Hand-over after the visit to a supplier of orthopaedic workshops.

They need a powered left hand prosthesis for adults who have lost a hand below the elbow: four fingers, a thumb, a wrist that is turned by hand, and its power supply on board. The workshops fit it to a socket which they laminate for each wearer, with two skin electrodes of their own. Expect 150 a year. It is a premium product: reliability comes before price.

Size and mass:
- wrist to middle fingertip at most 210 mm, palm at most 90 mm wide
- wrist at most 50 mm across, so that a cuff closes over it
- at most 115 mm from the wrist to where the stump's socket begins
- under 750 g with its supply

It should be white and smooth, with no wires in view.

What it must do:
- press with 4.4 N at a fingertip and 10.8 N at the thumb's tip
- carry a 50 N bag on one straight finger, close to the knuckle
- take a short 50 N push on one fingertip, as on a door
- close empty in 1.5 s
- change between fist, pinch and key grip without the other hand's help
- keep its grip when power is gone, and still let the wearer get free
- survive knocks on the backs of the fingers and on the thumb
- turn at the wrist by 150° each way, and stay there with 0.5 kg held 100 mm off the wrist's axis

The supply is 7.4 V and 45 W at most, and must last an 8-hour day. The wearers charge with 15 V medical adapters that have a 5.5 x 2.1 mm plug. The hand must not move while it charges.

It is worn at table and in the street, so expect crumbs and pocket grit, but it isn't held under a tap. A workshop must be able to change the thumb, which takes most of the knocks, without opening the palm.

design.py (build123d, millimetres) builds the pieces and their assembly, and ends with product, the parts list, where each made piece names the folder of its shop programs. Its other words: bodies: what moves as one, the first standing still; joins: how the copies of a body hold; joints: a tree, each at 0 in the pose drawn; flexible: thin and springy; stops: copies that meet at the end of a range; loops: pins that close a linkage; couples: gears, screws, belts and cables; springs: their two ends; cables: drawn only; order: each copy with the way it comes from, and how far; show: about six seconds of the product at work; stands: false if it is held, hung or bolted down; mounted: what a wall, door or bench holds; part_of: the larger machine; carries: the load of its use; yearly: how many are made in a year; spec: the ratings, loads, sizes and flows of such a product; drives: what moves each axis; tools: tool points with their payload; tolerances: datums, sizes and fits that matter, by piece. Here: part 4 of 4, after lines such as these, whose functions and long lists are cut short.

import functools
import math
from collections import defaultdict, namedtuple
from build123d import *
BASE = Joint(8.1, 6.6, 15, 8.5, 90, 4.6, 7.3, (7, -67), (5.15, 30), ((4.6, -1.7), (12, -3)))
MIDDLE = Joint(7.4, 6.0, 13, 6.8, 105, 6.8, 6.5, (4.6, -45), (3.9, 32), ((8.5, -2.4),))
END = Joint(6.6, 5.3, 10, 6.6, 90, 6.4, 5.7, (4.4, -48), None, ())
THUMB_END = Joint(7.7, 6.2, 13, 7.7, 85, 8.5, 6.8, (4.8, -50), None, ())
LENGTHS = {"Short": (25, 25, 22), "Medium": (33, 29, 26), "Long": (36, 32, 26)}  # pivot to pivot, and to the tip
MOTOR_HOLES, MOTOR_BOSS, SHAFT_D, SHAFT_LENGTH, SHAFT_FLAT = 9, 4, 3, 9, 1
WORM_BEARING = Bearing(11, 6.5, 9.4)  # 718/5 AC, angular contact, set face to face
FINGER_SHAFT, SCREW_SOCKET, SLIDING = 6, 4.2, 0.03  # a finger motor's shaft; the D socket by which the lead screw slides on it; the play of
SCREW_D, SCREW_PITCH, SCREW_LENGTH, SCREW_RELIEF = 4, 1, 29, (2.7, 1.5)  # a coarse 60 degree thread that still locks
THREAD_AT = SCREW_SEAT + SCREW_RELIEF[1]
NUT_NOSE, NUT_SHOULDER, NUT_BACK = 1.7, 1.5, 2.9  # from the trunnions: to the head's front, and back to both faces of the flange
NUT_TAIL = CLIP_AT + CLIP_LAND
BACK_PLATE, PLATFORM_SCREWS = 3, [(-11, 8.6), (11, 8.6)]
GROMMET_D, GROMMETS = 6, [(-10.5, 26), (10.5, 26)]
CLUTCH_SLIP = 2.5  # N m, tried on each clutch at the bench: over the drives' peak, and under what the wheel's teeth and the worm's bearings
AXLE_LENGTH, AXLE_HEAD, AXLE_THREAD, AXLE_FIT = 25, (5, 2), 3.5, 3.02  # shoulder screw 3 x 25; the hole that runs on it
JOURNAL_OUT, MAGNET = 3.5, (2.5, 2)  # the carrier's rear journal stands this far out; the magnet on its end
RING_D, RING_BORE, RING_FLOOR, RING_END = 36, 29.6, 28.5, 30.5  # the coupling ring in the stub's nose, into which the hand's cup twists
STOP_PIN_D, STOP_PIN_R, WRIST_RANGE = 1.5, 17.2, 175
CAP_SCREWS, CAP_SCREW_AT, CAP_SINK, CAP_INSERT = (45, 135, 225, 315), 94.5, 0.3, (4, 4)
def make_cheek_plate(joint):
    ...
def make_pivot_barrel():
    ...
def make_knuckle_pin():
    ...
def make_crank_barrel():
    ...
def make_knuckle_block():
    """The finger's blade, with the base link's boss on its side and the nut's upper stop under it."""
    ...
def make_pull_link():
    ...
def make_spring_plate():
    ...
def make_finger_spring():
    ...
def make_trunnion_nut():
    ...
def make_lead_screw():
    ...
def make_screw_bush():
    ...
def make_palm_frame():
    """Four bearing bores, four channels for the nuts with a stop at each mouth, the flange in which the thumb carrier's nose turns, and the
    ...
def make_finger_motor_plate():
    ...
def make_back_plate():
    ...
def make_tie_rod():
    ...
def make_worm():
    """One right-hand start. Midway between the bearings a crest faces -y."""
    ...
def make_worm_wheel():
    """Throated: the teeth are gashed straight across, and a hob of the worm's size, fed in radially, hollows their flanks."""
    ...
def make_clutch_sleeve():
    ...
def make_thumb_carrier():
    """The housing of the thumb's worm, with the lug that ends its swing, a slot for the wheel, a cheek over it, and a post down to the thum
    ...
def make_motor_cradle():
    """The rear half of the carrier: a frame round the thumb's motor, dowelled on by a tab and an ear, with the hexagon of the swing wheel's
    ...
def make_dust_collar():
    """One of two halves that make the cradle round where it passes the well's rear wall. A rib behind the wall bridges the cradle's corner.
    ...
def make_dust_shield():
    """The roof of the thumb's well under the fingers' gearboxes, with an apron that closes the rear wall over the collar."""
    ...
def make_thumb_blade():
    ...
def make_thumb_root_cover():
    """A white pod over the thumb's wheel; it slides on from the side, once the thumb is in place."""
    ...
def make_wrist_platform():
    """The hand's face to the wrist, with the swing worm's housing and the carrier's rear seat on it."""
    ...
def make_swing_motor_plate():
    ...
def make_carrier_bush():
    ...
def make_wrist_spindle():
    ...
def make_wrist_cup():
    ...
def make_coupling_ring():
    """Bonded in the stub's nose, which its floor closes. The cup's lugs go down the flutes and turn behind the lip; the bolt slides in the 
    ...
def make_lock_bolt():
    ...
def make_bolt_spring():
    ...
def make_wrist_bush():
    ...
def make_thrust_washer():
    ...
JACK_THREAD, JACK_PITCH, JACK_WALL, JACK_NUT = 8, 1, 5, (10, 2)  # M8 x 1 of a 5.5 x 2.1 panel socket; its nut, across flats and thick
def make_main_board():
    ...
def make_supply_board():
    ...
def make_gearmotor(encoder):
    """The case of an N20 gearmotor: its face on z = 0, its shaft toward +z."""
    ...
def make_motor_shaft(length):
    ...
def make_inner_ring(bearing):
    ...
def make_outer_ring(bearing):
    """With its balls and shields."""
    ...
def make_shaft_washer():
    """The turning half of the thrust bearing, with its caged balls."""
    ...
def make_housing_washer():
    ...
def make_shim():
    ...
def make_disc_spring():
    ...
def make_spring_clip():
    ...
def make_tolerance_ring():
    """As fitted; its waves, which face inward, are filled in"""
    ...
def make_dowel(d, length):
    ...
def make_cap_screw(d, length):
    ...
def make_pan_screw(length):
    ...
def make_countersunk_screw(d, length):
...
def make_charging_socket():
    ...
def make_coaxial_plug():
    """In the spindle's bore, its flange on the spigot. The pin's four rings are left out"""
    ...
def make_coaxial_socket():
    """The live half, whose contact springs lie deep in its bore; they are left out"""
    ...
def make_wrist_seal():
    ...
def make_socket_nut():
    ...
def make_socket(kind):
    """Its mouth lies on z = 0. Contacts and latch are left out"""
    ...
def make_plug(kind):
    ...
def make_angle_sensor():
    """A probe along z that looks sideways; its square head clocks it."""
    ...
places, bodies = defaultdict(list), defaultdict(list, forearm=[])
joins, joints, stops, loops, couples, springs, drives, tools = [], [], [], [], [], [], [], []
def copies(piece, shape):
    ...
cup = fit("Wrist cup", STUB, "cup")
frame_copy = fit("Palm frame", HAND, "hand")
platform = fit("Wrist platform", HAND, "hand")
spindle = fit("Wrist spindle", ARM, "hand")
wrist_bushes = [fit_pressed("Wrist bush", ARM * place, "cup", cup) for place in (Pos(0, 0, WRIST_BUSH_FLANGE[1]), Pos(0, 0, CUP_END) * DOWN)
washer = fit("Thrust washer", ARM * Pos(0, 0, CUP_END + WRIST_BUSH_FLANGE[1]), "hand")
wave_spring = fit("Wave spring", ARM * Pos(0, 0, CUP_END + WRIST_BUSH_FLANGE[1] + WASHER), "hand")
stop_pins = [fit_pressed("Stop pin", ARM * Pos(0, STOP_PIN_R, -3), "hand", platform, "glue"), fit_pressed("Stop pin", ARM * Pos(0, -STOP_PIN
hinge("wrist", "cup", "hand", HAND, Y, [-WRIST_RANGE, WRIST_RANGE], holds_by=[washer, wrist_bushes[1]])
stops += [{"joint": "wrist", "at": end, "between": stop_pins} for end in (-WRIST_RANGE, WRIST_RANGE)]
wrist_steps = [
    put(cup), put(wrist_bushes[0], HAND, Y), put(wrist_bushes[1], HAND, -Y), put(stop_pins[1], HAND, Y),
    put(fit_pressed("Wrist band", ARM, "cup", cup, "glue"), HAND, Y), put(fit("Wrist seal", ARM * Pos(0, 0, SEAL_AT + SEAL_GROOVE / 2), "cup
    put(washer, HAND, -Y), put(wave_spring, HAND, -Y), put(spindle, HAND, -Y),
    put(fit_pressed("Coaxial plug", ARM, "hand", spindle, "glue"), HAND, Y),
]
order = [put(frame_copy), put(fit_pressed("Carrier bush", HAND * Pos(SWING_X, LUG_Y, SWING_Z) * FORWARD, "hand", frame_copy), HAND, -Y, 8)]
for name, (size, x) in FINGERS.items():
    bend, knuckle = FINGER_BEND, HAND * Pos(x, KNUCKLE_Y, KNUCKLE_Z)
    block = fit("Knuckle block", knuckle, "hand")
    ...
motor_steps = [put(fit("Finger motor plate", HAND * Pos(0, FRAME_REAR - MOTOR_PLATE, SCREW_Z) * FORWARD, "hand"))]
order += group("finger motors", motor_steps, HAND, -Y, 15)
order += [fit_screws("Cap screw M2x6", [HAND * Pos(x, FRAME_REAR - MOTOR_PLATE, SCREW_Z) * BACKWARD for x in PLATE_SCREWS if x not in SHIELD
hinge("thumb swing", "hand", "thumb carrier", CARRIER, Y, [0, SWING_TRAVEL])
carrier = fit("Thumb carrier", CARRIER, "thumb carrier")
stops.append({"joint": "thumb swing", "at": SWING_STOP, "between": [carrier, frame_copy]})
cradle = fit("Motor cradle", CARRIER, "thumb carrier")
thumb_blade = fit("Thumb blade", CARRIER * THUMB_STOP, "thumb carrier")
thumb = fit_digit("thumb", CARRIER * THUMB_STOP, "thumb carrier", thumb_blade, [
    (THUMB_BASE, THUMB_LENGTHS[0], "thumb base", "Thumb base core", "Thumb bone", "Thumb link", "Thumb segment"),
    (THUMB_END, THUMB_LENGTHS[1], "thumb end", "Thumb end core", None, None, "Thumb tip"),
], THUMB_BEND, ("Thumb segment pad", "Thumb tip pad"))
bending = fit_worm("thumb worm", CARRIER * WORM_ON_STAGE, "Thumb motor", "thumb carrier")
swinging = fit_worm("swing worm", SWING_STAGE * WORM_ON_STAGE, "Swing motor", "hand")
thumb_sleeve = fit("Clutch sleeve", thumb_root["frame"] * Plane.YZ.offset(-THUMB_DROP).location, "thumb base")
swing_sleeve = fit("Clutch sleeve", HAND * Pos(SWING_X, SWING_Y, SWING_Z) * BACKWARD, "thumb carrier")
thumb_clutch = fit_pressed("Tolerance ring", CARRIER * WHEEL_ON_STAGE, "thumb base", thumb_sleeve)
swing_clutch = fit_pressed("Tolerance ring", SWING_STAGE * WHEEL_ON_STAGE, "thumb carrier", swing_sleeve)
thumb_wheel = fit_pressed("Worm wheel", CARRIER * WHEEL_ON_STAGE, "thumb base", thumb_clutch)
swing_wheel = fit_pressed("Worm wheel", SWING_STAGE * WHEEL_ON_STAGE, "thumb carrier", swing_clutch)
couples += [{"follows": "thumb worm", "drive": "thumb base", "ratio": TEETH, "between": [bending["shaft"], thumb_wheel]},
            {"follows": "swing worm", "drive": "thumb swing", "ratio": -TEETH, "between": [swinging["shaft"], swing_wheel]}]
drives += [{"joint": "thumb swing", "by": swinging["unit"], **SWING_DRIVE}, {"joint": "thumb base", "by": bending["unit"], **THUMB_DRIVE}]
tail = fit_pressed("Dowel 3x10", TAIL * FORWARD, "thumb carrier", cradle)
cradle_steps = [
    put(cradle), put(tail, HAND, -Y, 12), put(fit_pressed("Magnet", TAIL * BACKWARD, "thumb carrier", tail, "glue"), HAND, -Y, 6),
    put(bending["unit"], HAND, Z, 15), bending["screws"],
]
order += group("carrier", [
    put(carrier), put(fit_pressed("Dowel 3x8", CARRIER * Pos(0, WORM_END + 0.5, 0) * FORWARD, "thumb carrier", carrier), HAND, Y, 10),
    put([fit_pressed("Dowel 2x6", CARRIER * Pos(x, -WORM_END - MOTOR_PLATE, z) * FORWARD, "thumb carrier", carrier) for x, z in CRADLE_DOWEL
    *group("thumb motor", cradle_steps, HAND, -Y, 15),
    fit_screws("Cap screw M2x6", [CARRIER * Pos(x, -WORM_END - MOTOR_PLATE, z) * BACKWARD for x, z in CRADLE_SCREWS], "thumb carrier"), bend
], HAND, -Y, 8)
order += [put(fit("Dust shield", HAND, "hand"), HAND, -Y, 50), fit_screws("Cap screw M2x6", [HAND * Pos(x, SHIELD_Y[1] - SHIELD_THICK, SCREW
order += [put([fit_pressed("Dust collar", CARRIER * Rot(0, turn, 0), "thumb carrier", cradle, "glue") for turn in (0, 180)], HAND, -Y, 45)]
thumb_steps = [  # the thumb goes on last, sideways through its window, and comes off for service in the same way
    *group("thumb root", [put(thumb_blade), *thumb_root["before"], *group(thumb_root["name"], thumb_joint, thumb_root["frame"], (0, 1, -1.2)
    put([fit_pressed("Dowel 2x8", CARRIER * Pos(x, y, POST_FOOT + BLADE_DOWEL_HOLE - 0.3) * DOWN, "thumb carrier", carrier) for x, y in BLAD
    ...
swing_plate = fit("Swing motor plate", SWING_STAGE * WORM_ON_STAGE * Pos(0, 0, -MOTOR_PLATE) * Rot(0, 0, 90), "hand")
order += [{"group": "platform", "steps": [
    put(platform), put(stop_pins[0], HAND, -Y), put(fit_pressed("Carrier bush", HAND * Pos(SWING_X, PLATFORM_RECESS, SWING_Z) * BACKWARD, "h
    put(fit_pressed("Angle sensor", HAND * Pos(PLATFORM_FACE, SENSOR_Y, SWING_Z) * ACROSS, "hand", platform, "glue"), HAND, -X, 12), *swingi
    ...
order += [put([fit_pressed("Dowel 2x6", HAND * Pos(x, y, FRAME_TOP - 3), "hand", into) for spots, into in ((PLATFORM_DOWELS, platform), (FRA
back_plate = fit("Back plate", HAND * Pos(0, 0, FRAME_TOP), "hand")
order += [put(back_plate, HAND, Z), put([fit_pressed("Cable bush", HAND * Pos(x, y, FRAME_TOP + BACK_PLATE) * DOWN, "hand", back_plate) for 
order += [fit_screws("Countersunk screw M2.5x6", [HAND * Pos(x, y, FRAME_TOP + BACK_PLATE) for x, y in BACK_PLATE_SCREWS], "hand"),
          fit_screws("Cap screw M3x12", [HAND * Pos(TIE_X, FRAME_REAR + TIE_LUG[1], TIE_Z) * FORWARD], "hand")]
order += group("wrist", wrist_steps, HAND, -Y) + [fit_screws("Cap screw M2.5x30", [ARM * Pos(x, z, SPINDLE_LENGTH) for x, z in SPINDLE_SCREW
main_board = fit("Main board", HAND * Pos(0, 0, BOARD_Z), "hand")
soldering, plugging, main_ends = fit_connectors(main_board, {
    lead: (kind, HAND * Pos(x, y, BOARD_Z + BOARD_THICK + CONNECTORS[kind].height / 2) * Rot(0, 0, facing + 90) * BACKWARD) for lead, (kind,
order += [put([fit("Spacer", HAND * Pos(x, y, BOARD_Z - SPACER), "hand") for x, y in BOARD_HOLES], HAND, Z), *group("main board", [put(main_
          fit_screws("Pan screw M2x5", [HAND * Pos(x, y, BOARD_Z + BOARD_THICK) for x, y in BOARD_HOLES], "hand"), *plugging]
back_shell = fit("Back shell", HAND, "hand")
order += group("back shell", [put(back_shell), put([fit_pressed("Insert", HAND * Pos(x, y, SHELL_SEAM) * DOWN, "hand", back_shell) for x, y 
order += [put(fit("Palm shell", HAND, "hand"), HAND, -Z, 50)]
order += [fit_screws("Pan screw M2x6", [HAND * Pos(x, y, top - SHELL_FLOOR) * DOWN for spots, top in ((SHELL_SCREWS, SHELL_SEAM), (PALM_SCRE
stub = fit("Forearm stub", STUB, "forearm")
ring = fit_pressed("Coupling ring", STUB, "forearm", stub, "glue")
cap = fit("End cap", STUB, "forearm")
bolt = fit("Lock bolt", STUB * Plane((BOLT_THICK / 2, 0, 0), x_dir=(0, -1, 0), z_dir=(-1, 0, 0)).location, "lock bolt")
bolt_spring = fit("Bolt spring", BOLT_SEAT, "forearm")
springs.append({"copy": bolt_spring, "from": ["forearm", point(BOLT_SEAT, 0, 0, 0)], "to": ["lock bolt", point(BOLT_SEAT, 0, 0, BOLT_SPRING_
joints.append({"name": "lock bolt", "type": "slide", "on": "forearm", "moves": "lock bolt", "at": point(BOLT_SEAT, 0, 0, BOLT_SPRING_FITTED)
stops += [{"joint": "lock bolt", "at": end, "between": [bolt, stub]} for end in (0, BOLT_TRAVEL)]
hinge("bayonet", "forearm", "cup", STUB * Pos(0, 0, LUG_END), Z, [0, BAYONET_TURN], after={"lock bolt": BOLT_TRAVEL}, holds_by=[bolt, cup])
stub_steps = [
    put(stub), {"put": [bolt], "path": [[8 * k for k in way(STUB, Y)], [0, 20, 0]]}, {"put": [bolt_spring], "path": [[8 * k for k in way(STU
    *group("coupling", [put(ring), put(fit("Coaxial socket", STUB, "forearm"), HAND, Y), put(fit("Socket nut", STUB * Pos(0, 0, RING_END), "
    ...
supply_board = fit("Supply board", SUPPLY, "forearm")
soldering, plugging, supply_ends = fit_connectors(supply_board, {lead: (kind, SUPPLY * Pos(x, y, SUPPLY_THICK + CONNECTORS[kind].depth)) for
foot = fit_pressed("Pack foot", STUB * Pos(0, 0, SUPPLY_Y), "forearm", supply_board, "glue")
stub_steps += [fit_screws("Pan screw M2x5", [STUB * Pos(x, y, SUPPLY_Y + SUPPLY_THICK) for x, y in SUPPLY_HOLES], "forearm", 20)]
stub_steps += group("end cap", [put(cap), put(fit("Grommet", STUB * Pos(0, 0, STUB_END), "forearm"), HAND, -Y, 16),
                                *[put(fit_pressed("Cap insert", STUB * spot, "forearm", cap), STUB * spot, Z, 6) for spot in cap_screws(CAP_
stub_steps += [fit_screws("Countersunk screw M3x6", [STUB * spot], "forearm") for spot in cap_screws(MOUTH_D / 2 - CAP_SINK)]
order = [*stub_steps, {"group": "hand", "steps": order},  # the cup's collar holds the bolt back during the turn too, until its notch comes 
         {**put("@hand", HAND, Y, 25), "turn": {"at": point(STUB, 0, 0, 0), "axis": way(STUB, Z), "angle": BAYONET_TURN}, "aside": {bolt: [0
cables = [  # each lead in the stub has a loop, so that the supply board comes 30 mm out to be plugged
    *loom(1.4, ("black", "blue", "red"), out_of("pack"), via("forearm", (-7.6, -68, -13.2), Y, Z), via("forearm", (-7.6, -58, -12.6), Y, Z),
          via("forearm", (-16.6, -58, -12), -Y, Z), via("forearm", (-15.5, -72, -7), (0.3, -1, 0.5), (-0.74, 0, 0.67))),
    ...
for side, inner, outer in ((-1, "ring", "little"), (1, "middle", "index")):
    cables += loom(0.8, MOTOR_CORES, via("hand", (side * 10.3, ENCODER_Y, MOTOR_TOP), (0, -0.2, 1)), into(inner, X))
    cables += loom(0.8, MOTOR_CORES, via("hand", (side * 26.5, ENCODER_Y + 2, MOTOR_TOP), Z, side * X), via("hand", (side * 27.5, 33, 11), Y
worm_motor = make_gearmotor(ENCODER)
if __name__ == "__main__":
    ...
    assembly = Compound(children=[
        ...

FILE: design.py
        *copies("Thumb blade", make_thumb_blade()),  # Thumb blade
        *copies("Pivot barrel", make_pivot_barrel()),  # Pivot barrel
        *copies("Knuckle pin", make_knuckle_pin()),  # Knuckle pin
        *copies("Base cheek plate", make_cheek_plate(BASE)),  # Base cheek plate
        *copies("Middle cheek plate", make_cheek_plate(MIDDLE)),  # Middle cheek plate
        *copies("End cheek plate", make_cheek_plate(END)),  # End cheek plate
        *copies("Thumb cheek plate", make_cheek_plate(THUMB_END)),  # Thumb cheek plate
        *copies("Crank barrel", make_crank_barrel()),  # Crank barrel
        *copies("Knuckle block", make_knuckle_block()),  # Knuckle block
        *copies("Pull link", make_pull_link()),  # Pull link
        *copies("Spring plate", make_spring_plate()),  # Spring plate
        *copies("Finger spring", make_finger_spring()),  # Finger spring
        *copies("Trunnion nut", make_trunnion_nut()),  # Trunnion nut
        *copies("Lead screw", make_lead_screw()),  # Lead screw
        *copies("Screw bush", make_screw_bush()),  # Screw bush
        *copies("Palm frame", make_palm_frame()),  # Palm frame
        *copies("Finger motor plate", make_finger_motor_plate()),  # Finger motor plate
        *copies("Back plate", make_back_plate()),  # Back plate
        *copies("Tie rod", make_tie_rod()),  # Tie rod
        *copies("Wrist platform", make_wrist_platform()),  # Wrist platform
        *copies("Swing motor plate", make_swing_motor_plate()),  # Swing motor plate
        *copies("Thumb carrier", make_thumb_carrier()),  # Thumb carrier
        *copies("Motor cradle", make_motor_cradle()),  # Motor cradle
        *copies("Thumb root cover", make_thumb_root_cover()),  # Thumb root cover
        *copies("Worm", make_worm()),  # Worm
        *copies("Worm wheel", make_worm_wheel()),  # Worm wheel
        *copies("Clutch sleeve", make_clutch_sleeve()),  # Clutch sleeve
        *copies("Dust collar", make_dust_collar()),  # Dust collar
        *copies("Dust shield", make_dust_shield()),  # Dust shield
        *copies("Carrier bush", make_carrier_bush()),  # Carrier bush
        *copies("Wrist spindle", make_wrist_spindle()),  # Wrist spindle
        *copies("Wrist cup", make_wrist_cup()),  # Wrist cup
        *copies("Coupling ring", make_coupling_ring()),  # Coupling ring
        *copies("Lock bolt", make_lock_bolt()),  # Lock bolt
        *copies("Bolt spring", make_bolt_spring()),  # Bolt spring
        *copies("Wrist bush", make_wrist_bush()),  # Wrist bush
        *copies("Thrust washer", make_thrust_washer()),  # Thrust washer
        *copies("Main board", make_main_board()),  # Main board
        *copies("Supply board", make_supply_board()),  # Supply board
        *copies("Finger motor", worm_motor),  # Finger motor
        *copies("Finger motor shaft", make_motor_shaft(FINGER_SHAFT)),  # Finger motor shaft
        *copies("Thumb motor", worm_motor),  # Thumb motor
        *copies("Thumb motor shaft", make_motor_shaft(SHAFT_LENGTH)),  # Thumb motor shaft
        *copies("Swing motor", make_gearmotor(0)),  # Swing motor
        *copies("Swing motor shaft", make_motor_shaft(SHAFT_LENGTH)),  # Swing motor shaft
        *copies("Shim", make_shim()),  # Shim
        *copies("Disc spring", make_disc_spring()),  # Disc spring
        *copies("Spring clip", make_spring_clip()),  # Spring clip
        *copies("Thrust bearing shaft washer", make_shaft_washer()),  # Thrust bearing shaft washer
        *copies("Thrust bearing housing washer", make_housing_washer()),  # Thrust bearing housing washer
        *copies("Worm bearing inner ring", make_inner_ring(WORM_BEARING)),  # Worm bearing inner ring
        *copies("Worm bearing outer ring", make_outer_ring(WORM_BEARING)),  # Worm bearing outer ring
        *copies("Tolerance ring", make_tolerance_ring()),  # Tolerance ring
        *copies("Dowel 2x3", make_dowel(2, 3)),  # Dowel 2x3
        *copies("Dowel 2x6", make_dowel(2, 6)),  # Dowel 2x6
        *copies("Dowel 2x8", make_dowel(2, 8)),  # Dowel 2x8
        *copies("Dowel 2x10", make_dowel(2, 10)),  # Dowel 2x10
        *copies("Dowel 3x8", make_dowel(3, 8)),  # Dowel 3x8
        *copies("Dowel 3x10", make_dowel(3, 10)),  # Dowel 3x10
        *copies("Stop pin", make_dowel(STOP_PIN_D, 6)),  # Stop pin
        *copies("Magnet", make_dowel(*MAGNET)),  # Magnet
        *copies("Pivot screw", make_pan_screw(4)),  # Pivot screw
        *copies("Pan screw M2x3", make_pan_screw(3)),  # Pan screw M2x3
        *copies("Pan screw M2x5", make_pan_screw(5)),  # Pan screw M2x5
        *copies("Pan screw M2x6", make_pan_screw(6)),  # Pan screw M2x6
        *copies("Cap screw M2x6", make_cap_screw(2, 6)),  # Cap screw M2x6
        *copies("Cap screw M2x22", make_cap_screw(2, 22)),  # Cap screw M2x22
        *copies("Cap screw M2.5x30", make_cap_screw(2.5, 30)),  # Cap screw M2.5x30
        *copies("Cap screw M3x12", make_cap_screw(3, 12)),  # Cap screw M3x12
        *copies("Countersunk screw M3x12", make_countersunk_screw(3, 12)),  # Countersunk screw M3x12
        *copies("Countersunk screw M3x6", make_countersunk_screw(3, 6)),  # Countersunk screw M3x6
        *copies("Countersunk screw M2.5x6", make_countersunk_screw(2.5, 6)),  # Countersunk screw M2.5x6
        *copies("Motor screw", make_countersunk_screw(1.6, 3)),  # Motor screw
        *copies("Cover screw", make_countersunk_screw(1.6, 4)),  # Cover screw
        *copies("Shoulder screw", make_shoulder_screw()),  # Shoulder screw
        *copies("Set screw", make_set_screw()),  # Set screw
        *copies("Insert", make_insert(2, 3, 3)),  # Insert
        *copies("Cap insert", make_insert(3, *CAP_INSERT)),  # Cap insert
        *copies("Spacer", make_spacer()),  # Spacer
        *copies("Cable bush", make_cable_bush(GROMMET_D, BACK_PLATE)),  # Cable bush
        *copies("Coaxial plug", make_coaxial_plug()),  # Coaxial plug
        *copies("Coaxial socket", make_coaxial_socket()),  # Coaxial socket
        *copies("Wrist seal", make_wrist_seal()),  # Wrist seal
        *copies("Grommet", make_grommet()),  # Grommet
        *copies("Pack foot", make_foot()),  # Pack foot
        *copies("Wave spring", make_wave_spring()),  # Wave spring
        *copies("Battery pack", make_battery_pack()),  # Battery pack
        *copies("Main switch", make_rocker_switch()),  # Main switch
        *copies("Charging socket", make_charging_socket()),  # Charging socket
        *copies("Socket nut", make_socket_nut()),  # Socket nut
        *copies("Motor socket", make_socket("Motor")),  # Motor socket
        *copies("Motor plug", make_plug("Motor")),  # Motor plug
        *copies("Wrist socket", make_socket("Wrist")),  # Wrist socket
        *copies("Wrist plug", make_plug("Wrist")),  # Wrist plug
        *copies("Power socket", make_socket("Power")),  # Power socket
        *copies("Power plug", make_plug("Power")),  # Power plug
        *copies("Pack socket", make_socket("Pack")),  # Pack socket
        *copies("Pack plug", make_plug("Pack")),  # Pack plug
        *copies("Arm socket", make_socket("Arm")),  # Arm socket
        *copies("Arm plug", make_plug("Arm")),  # Arm plug
        *copies("Angle sensor", make_angle_sensor()),  # Angle sensor
    ])


def made(names, material, finish, **more):
    return {name: {"folder": name.lower().replace(" ", "_"), "material": material, "finish": finish, **more} for name in names}


def sized(*kinds):
    return [f"{size} {kind}" for size in LENGTHS for kind in kinds]


def pinned_joint(joint):
    """Each two of a joint's core, cheek plates and bone."""
    fork = [f"{joint} core", f"{joint} cheek plate"]
    return [fork, *[[piece, name] for piece in fork for name in sized(f"{joint.lower()} bone")]]


def thread(male, d, pitch, start, end):
    return {"male": male, "d": d, "pitch": pitch, "from": list(start), "to": list(end)}


def gearmotor(name, bought, grams):
    holes = [thread(False, 1.6, 0.35, (x, 0, 0), (x, 0, -2.2)) for x in (-MOTOR_HOLES / 2, MOTOR_HOLES / 2)]
    return {name: {"bought": bought, "finish": "zinc steel", "grams": grams, "threads": holes}, name + " shaft": {"bought": bought, "finish": "steel", "grams": 0.7}}


THRUST_BEARING = {"bought": "thrust ball bearing F4-9M 4 x 9 x 4", "finish": "steel"}

ANGULAR_BEARING = {"bought": "angular contact ball bearing 718/5 AC 5 x 11 x 3", "finish": "steel"}

product = {
    "name": "Powered left hand prosthesis",
    "yearly": 150,
    "pieces": {
        **made(["Back shell", "Palm shell", "Forearm stub", "End cap", "Thumb root cover"], "PA12", "white paint"),
        **made([*sized("base segment", "middle segment"), "Short fingertip", "Fingertip", "Thumb segment", "Thumb tip"], "PA12", "white paint"),
        **made([*sized("middle pad"), "Fingertip pad", "Thumb segment pad", "Thumb tip pad"], "rubber NBR", "white rubber"),
        **made(["Base core", "Middle core", "End core", "Thumb end core", "Dust collar"], "PA12", "black plastic"),
        **made(["Thumb base core", "Thumb carrier"], "aluminium 7075-T6", "black anodised"),
        **made(["Knuckle block", "Crank barrel"], "alloy steel 42CrMo4", "blackened steel"),
        **made(["Knuckle pin"], "case-hardening steel 16MnCr5", "brass"),
        **made([*sized("base bone", "middle bone", "base link", "middle link"), "Thumb bone", "Thumb blade", "Thumb link", "Pull link"], "stainless spring steel 301", "blackened steel"),
        **made(["Base cheek plate", "Middle cheek plate", "End cheek plate", "Thumb cheek plate"], "stainless spring steel 301", "blackened steel"),
        **made(["Palm frame", "Back plate", "Tie rod", "Wrist platform", "Finger motor plate", "Motor cradle"], "aluminium 7075-T6", "aluminium"),
        **made(["Wrist spindle"], "aluminium 6061-T6", "aluminium"),
        **made(["Wrist cup", "Coupling ring"], "aluminium 6061-T6", "black anodised"),
        **made(["Bolt spring"], "stainless steel 304", "stainless steel"),
        **made(["Pivot barrel", "Carrier bush", "Screw bush", "Worm wheel"], "phosphor bronze", "bronze"),
        **made(["Trunnion nut"], "phosphor bronze", "bronze", threads=[thread(False, SCREW_D, SCREW_PITCH, (0, 0, -NUT_TAIL), (0, 0, NUT_NOSE))]),
        **made(["Lead screw"], "stainless steel 420", "stainless steel", threads=[thread(True, SCREW_D, SCREW_PITCH, (0, 0, SCREW_LENGTH), (0, 0, THREAD_AT))]),
        **made(["Worm", "Clutch sleeve"], "case-hardening steel 16MnCr5", "steel"),
        **made(["Swing motor plate", "Dust shield", "Lock bolt"], "stainless steel 304", "stainless steel"),
        **made(["Finger spring"], "spring steel", "steel"),
        **made(["Thrust washer", "Spring plate"], "stainless spring steel 301", "stainless steel"),
        **made(["Wrist bush"], "acetal (POM)", "white plastic"),
        **made(["Wrist band"], "rubber EPDM", "black rubber"),
        **made(["Main board", "Supply board"], "FR4", "green plastic"),
        **gearmotor("Finger motor", "geared DC motor N20 100:1, 6 V 310 rpm 1.6 A, with Hall encoder and short shaft", 10.5),
        **gearmotor("Thumb motor", "geared DC motor N20 210:1, 6 V 150 rpm 1.6 A, with Hall encoder and closed gear case", 10.5),
        **gearmotor("Swing motor", "geared DC motor N20 150:1, 6 V 210 rpm 1.6 A", 9),
        "Shim": {"bought": "shim ring DIN 988 4 x 8 x 0.15, chosen from 0.1 to 0.3 at assembly", "finish": "steel", "material": "spring steel", "grams": 0.04},
        "Disc spring": {"bought": "disc spring DIN 2093 A 8, 8 x 4.2 x 0.4, 210 N at 0.15", "finish": "blackened steel", "material": "spring steel", "grams": 0.11, "flexible": True},
        "Spring clip": {"bought": "crescent retaining ring (circlip) for a 5.5 shaft, groove 4.9, 0.6 thick", "finish": "stainless steel", "material": "stainless spring steel 301", "grams": 0.06, "flexible": True},
        "Thrust bearing shaft washer": {**THRUST_BEARING, "grams": 0.6},
        "Thrust bearing housing washer": {**THRUST_BEARING, "grams": 0.4},
        "Worm bearing inner ring": {**ANGULAR_BEARING, "grams": 0.3},
        "Worm bearing outer ring": {**ANGULAR_BEARING, "grams": 0.9},
        "Tolerance ring": {"bought": f"tolerance ring 10 x 11.5 x 5, light series, torque limiter, slips at {CLUTCH_SLIP} N m", "finish": "stainless steel", "material": "stainless spring steel 301", "grams": 0.35},
        **{f"Dowel {size}": {"bought": f"ISO2338 {size}"} for size in ("3x8", "3x10")},
        **{f"Dowel 2x{length}": {"bought": f"hardened dowel pin ISO 8734 2 x {length}", "finish": "steel", "material": "bearing steel 100Cr6", "grams": grams} for length, grams in ((3, 0.07), (6, 0.15), (8, 0.2), (10, 0.24))},
        "Stop pin": {"bought": "hardened dowel pin ISO 8734 1.5 x 6", "finish": "steel", "material": "bearing steel 100Cr6", "grams": 0.08},
        "Magnet": {"bought": "neodymium magnet 2.5 x 2, magnetised across its diameter", "finish": "steel", "grams": 0.07},
        "Pivot screw": {"bought": "ISO7045 M2x4"},
        "Pan screw M2x3": {"bought": "ISO7045 M2x3"},
        "Pan screw M2x5": {"bought": "ISO7045 M2x5"},
        "Pan screw M2x6": {"bought": "ISO7045 M2x6"},
        "Cap screw M2x6": {"bought": "ISO4762 M2x6"},
        "Cap screw M2x22": {"bought": "ISO4762 M2x22"},
        "Cap screw M2.5x30": {"bought": "ISO4762 M2.5x30"},
        "Cap screw M3x12": {"bought": "ISO4762 M3x12"},
        "Countersunk screw M3x12": {"bought": "ISO10642 M3x12"},
        "Countersunk screw M3x6": {"bought": "ISO10642 M3x6"},
        "Countersunk screw M2.5x6": {"bought": "ISO10642 M2.5x6"},
        **{name: {"bought": f"countersunk screw ISO 7046 M1.6 x {length}", "finish": "stainless steel", "grams": 0.06, "threads": [thread(True, 1.6, 0.35, (0, 0, -0.7), (0, 0, -length))]} for name, length in (("Motor screw", 3), ("Cover screw", 4))},
        "Shoulder screw": {"bought": "precision shoulder screw 3 x 25, M2", "finish": "stainless steel", "material": "stainless steel 303", "grams": 1.7, "threads": [thread(True, 2, 0.4, (0, 0, 0), (0, 0, -AXLE_THREAD))]},
        "Set screw": {"bought": "ISO4026 M2x2"},
        "Insert": {"bought": "INSERT M2x3"},
        "Cap insert": {"bought": "INSERT M3x4"},
        "Spacer": {"bought": "nylon spacer 2.2 x 4 x 1.5", "finish": "white plastic", "material": "PA6", "grams": 0.02},
        "Cable bush": {"bought": "nylon cable bush 6 x 5 x 3", "finish": "black plastic", "material": "PA6", "grams": 0.04},
        "Coaxial plug": {"bought": "coaxial wrist plug, 4 poles, 8 A, rotating contacts", "finish": "black plastic", "grams": 3},
        "Coaxial socket": {"bought": "coaxial wrist socket, 4 poles, 8 A, M8 x 1", "finish": "black plastic", "grams": 3,
                           "threads": [thread(True, JACK_THREAD, JACK_PITCH, (0, 0, RING_END + JACK_NUT[1] + 0.5), (0, 0, RING_FLOOR))]},
        "Wrist seal": {"bought": "ORING 28x1"},
        "Grommet": {"bought": "membrane grommet for a 6 mm hole in a 2 mm panel", "finish": "black rubber", "material": "rubber EPDM", "grams": 0.15},
        "Pack foot": {"bought": "FOOT 10x3"},
        "Wave spring": {"bought": "wave spring washer 22.5 x 28.5 x 0.6, four waves, 1.48 free, 300 N at 1.0", "finish": "stainless steel", "material": "stainless spring steel 301", "grams": 1.14, "flexible": True},
        "Battery pack": {"bought": "Li-ion battery pack 2 x 18500, 7.4 V 2 Ah 8 A peak, with protection board and thermistor", "finish": "blue plastic", "grams": 72},
        "Main switch": {"bought": "SWITCH rocker"},
        "Charging socket": {"bought": "JACK 5.5x2.1"},
        "Socket nut": {"bought": "panel nut M8 x 1", "finish": "zinc steel", "material": "mild steel S235", "grams": 0.5, "threads": [thread(False, JACK_THREAD, JACK_PITCH, (0, 0, 0), (0, 0, JACK_NUT[1]))]},
        **{f"{kind} {half}": {"bought": f"{series} {half}", "finish": colour, "grams": grams} for kind, series, colour, grams in (
            ("Motor", "Hirose DF52 6-pin 2.5 A connector", "#e8dfc0 plastic", 0.05), ("Wrist", "Molex Pico-Lock 6-pin 3 A connector", "black plastic", 0.2),
            ("Power", "Molex Nano-Fit 2-pin 8 A connector", "black plastic", 0.3), ("Pack", "Molex Nano-Fit 3-pin 8 A connector", "black plastic", 0.4),
            ("Arm", "Molex Nano-Fit 6-pin 6.5 A connector", "black plastic", 0.7)) for half in ("socket", "plug")},
        "Angle sensor": {"bought": "Hall angle sensor probe 3 x 10, 3.3 V, absolute, 12 bit PWM", "finish": "black plastic", "grams": 0.2},
    },
    "bodies": dict(bodies),
    # Of the pressed joins, inserts are melted in on their knurls, plugs latch, and cable bushes snap in
    # Every screw in metal, the set screws and the thumb's axle too, goes in with medium threadlocker, which is left out
    "joins": joins,
    # Pieces that share a pair of dowels are reamed through together at assembly, and stay a set.
    "tolerances": {"together": [["Thumb blade", "Thumb carrier"], ["Thumb bone", "Thumb base core"], ["Back plate", "Wrist platform"], *pinned_joint("Base"), *pinned_joint("Middle"),
                                ["End core", "End cheek plate"], ["Thumb end core", "Thumb cheek plate"]]},
    # A range is what the joint and its drive allow. An empty finger stops sooner, on the palm or the thumb, at its current limit.
    "joints": joints,
    "stops": stops,
    "loops": loops,
    "couples": couples,
    "springs": springs,
    # The buzzer warns when the pack runs low, and the controller then allows opening only. Without power the fingers stay as they are: the thumb is pushed open
    # on its clutch, or the wearer slides the bolt back and twists his arm free at the wrist, where the coaxial plug parts with it; pack, supply board and
    # electrode leads stay shut in the stub. After a slip the thumb's encoder is zeroed again at the open stop.
    "drives": drives,
    "tools": tools,
    "order": order,
    # Rails: VBAT, 6.5 to 8.4 V, from the pack through a 7 A fuse, the main switch, which cuts all drives, and the charging interlock; 5.2 A peak (four fingers and the thumb;
    #        the swing rests in a grip), on the red and black leads and two poles of the wrist's coaxial plug.
    #        +3V3, 0.1 A, from the main board's step-down converter, for the controller, the encoders, the angle sensor and the buzzer.
    # Motors: ring and swing on U2, middle and thumb on U3, little and index on U4 (DRV8847); each has a red and a black lead, and its encoder a white four-core one.
    # Inputs: encoders and the swing's angle sensor (yellow) go to the controller; so do the wearer's two electrodes, by the supply board, the grey pair and the other two poles.
    #        Tensing both muscles at once changes the grip, and the buzzer tells which.
    # Charging: a 15 V medical adapter with double insulation feeds the supply board's charger, 8.4 V and 0.67 A, which reads the pack's thermistor (blue) and stops when it is full.
    #        Up to 24 V, or the wrong way round, does no harm. While an adapter is in, the interlock cuts the drives and the electrodes' feed.
    # The screws and worms lock themselves, so there are no brakes.
    # On each side of the wrist the red, the black and the grey lead are each a pair, and the yellow lead has three cores; each is drawn as one
    # The coaxial plug's flat connector passes the platform's bore; the coaxial socket's crimped contacts are clicked into their housing once its nut is on.
    "cables": cables,
    "show": [
        {"move": {"index base": 7}, "seconds": 0.3},
        {"move": {"index base": 0, "middle base": 8}, "seconds": 0.3},
        {"move": {"middle base": 0, "ring base": 11, "little base": 10}, "seconds": 0.3},
        {"move": {"ring base": 0, "little base": 0}, "seconds": 0.3},
        {"move": {"wrist": -150}, "seconds": 0.9},
        {"move": {"thumb swing": 53, "thumb base": 13, "index base": 26}, "seconds": 0.7},
        {"move": {"index base": 0}, "seconds": 0.3},
        {"move": {"thumb swing": 25, "thumb base": 50}, "seconds": 0.6},
        {"move": {"thumb swing": 0, "thumb base": 0}, "seconds": 0.6},
        {"move": {"little base": 56, "ring base": 63, "middle base": 61, "index base": 48}, "seconds": 0.7},
        {"move": {"thumb base": 26}, "seconds": 0.4},
        {"move": {"little base": 0, "ring base": 0, "middle base": 0, "index base": 0, "thumb base": 0}, "seconds": 0.6},
        {"move": {"wrist": 0}, "seconds": 0.9},
    ],
    "carries": [{"on": ["Long base segment-1"], "newtons": 50, "way": [0, 0, 1]}],  # a bag's handle on a straight finger, against its stop
    "spec": {
        "grams": 580,
        "volts": 7.4, "watts": 45, "run_hours": 8,
        "loads": [{"on": "Fingertip-3", "newtons": 4.4, "way": [0, 0, 1]}, {"on": "Thumb tip-1", "newtons": 10.8, "way": [1, -1, 0]},
                  {"on": "Fingertip-2", "newtons": 50, "way": [0, 0, 1]}],  # the last: a short push on a door
    },
    "stands": False,
    "mounted": [cap],
    "part_of": "prosthetic arm",
}
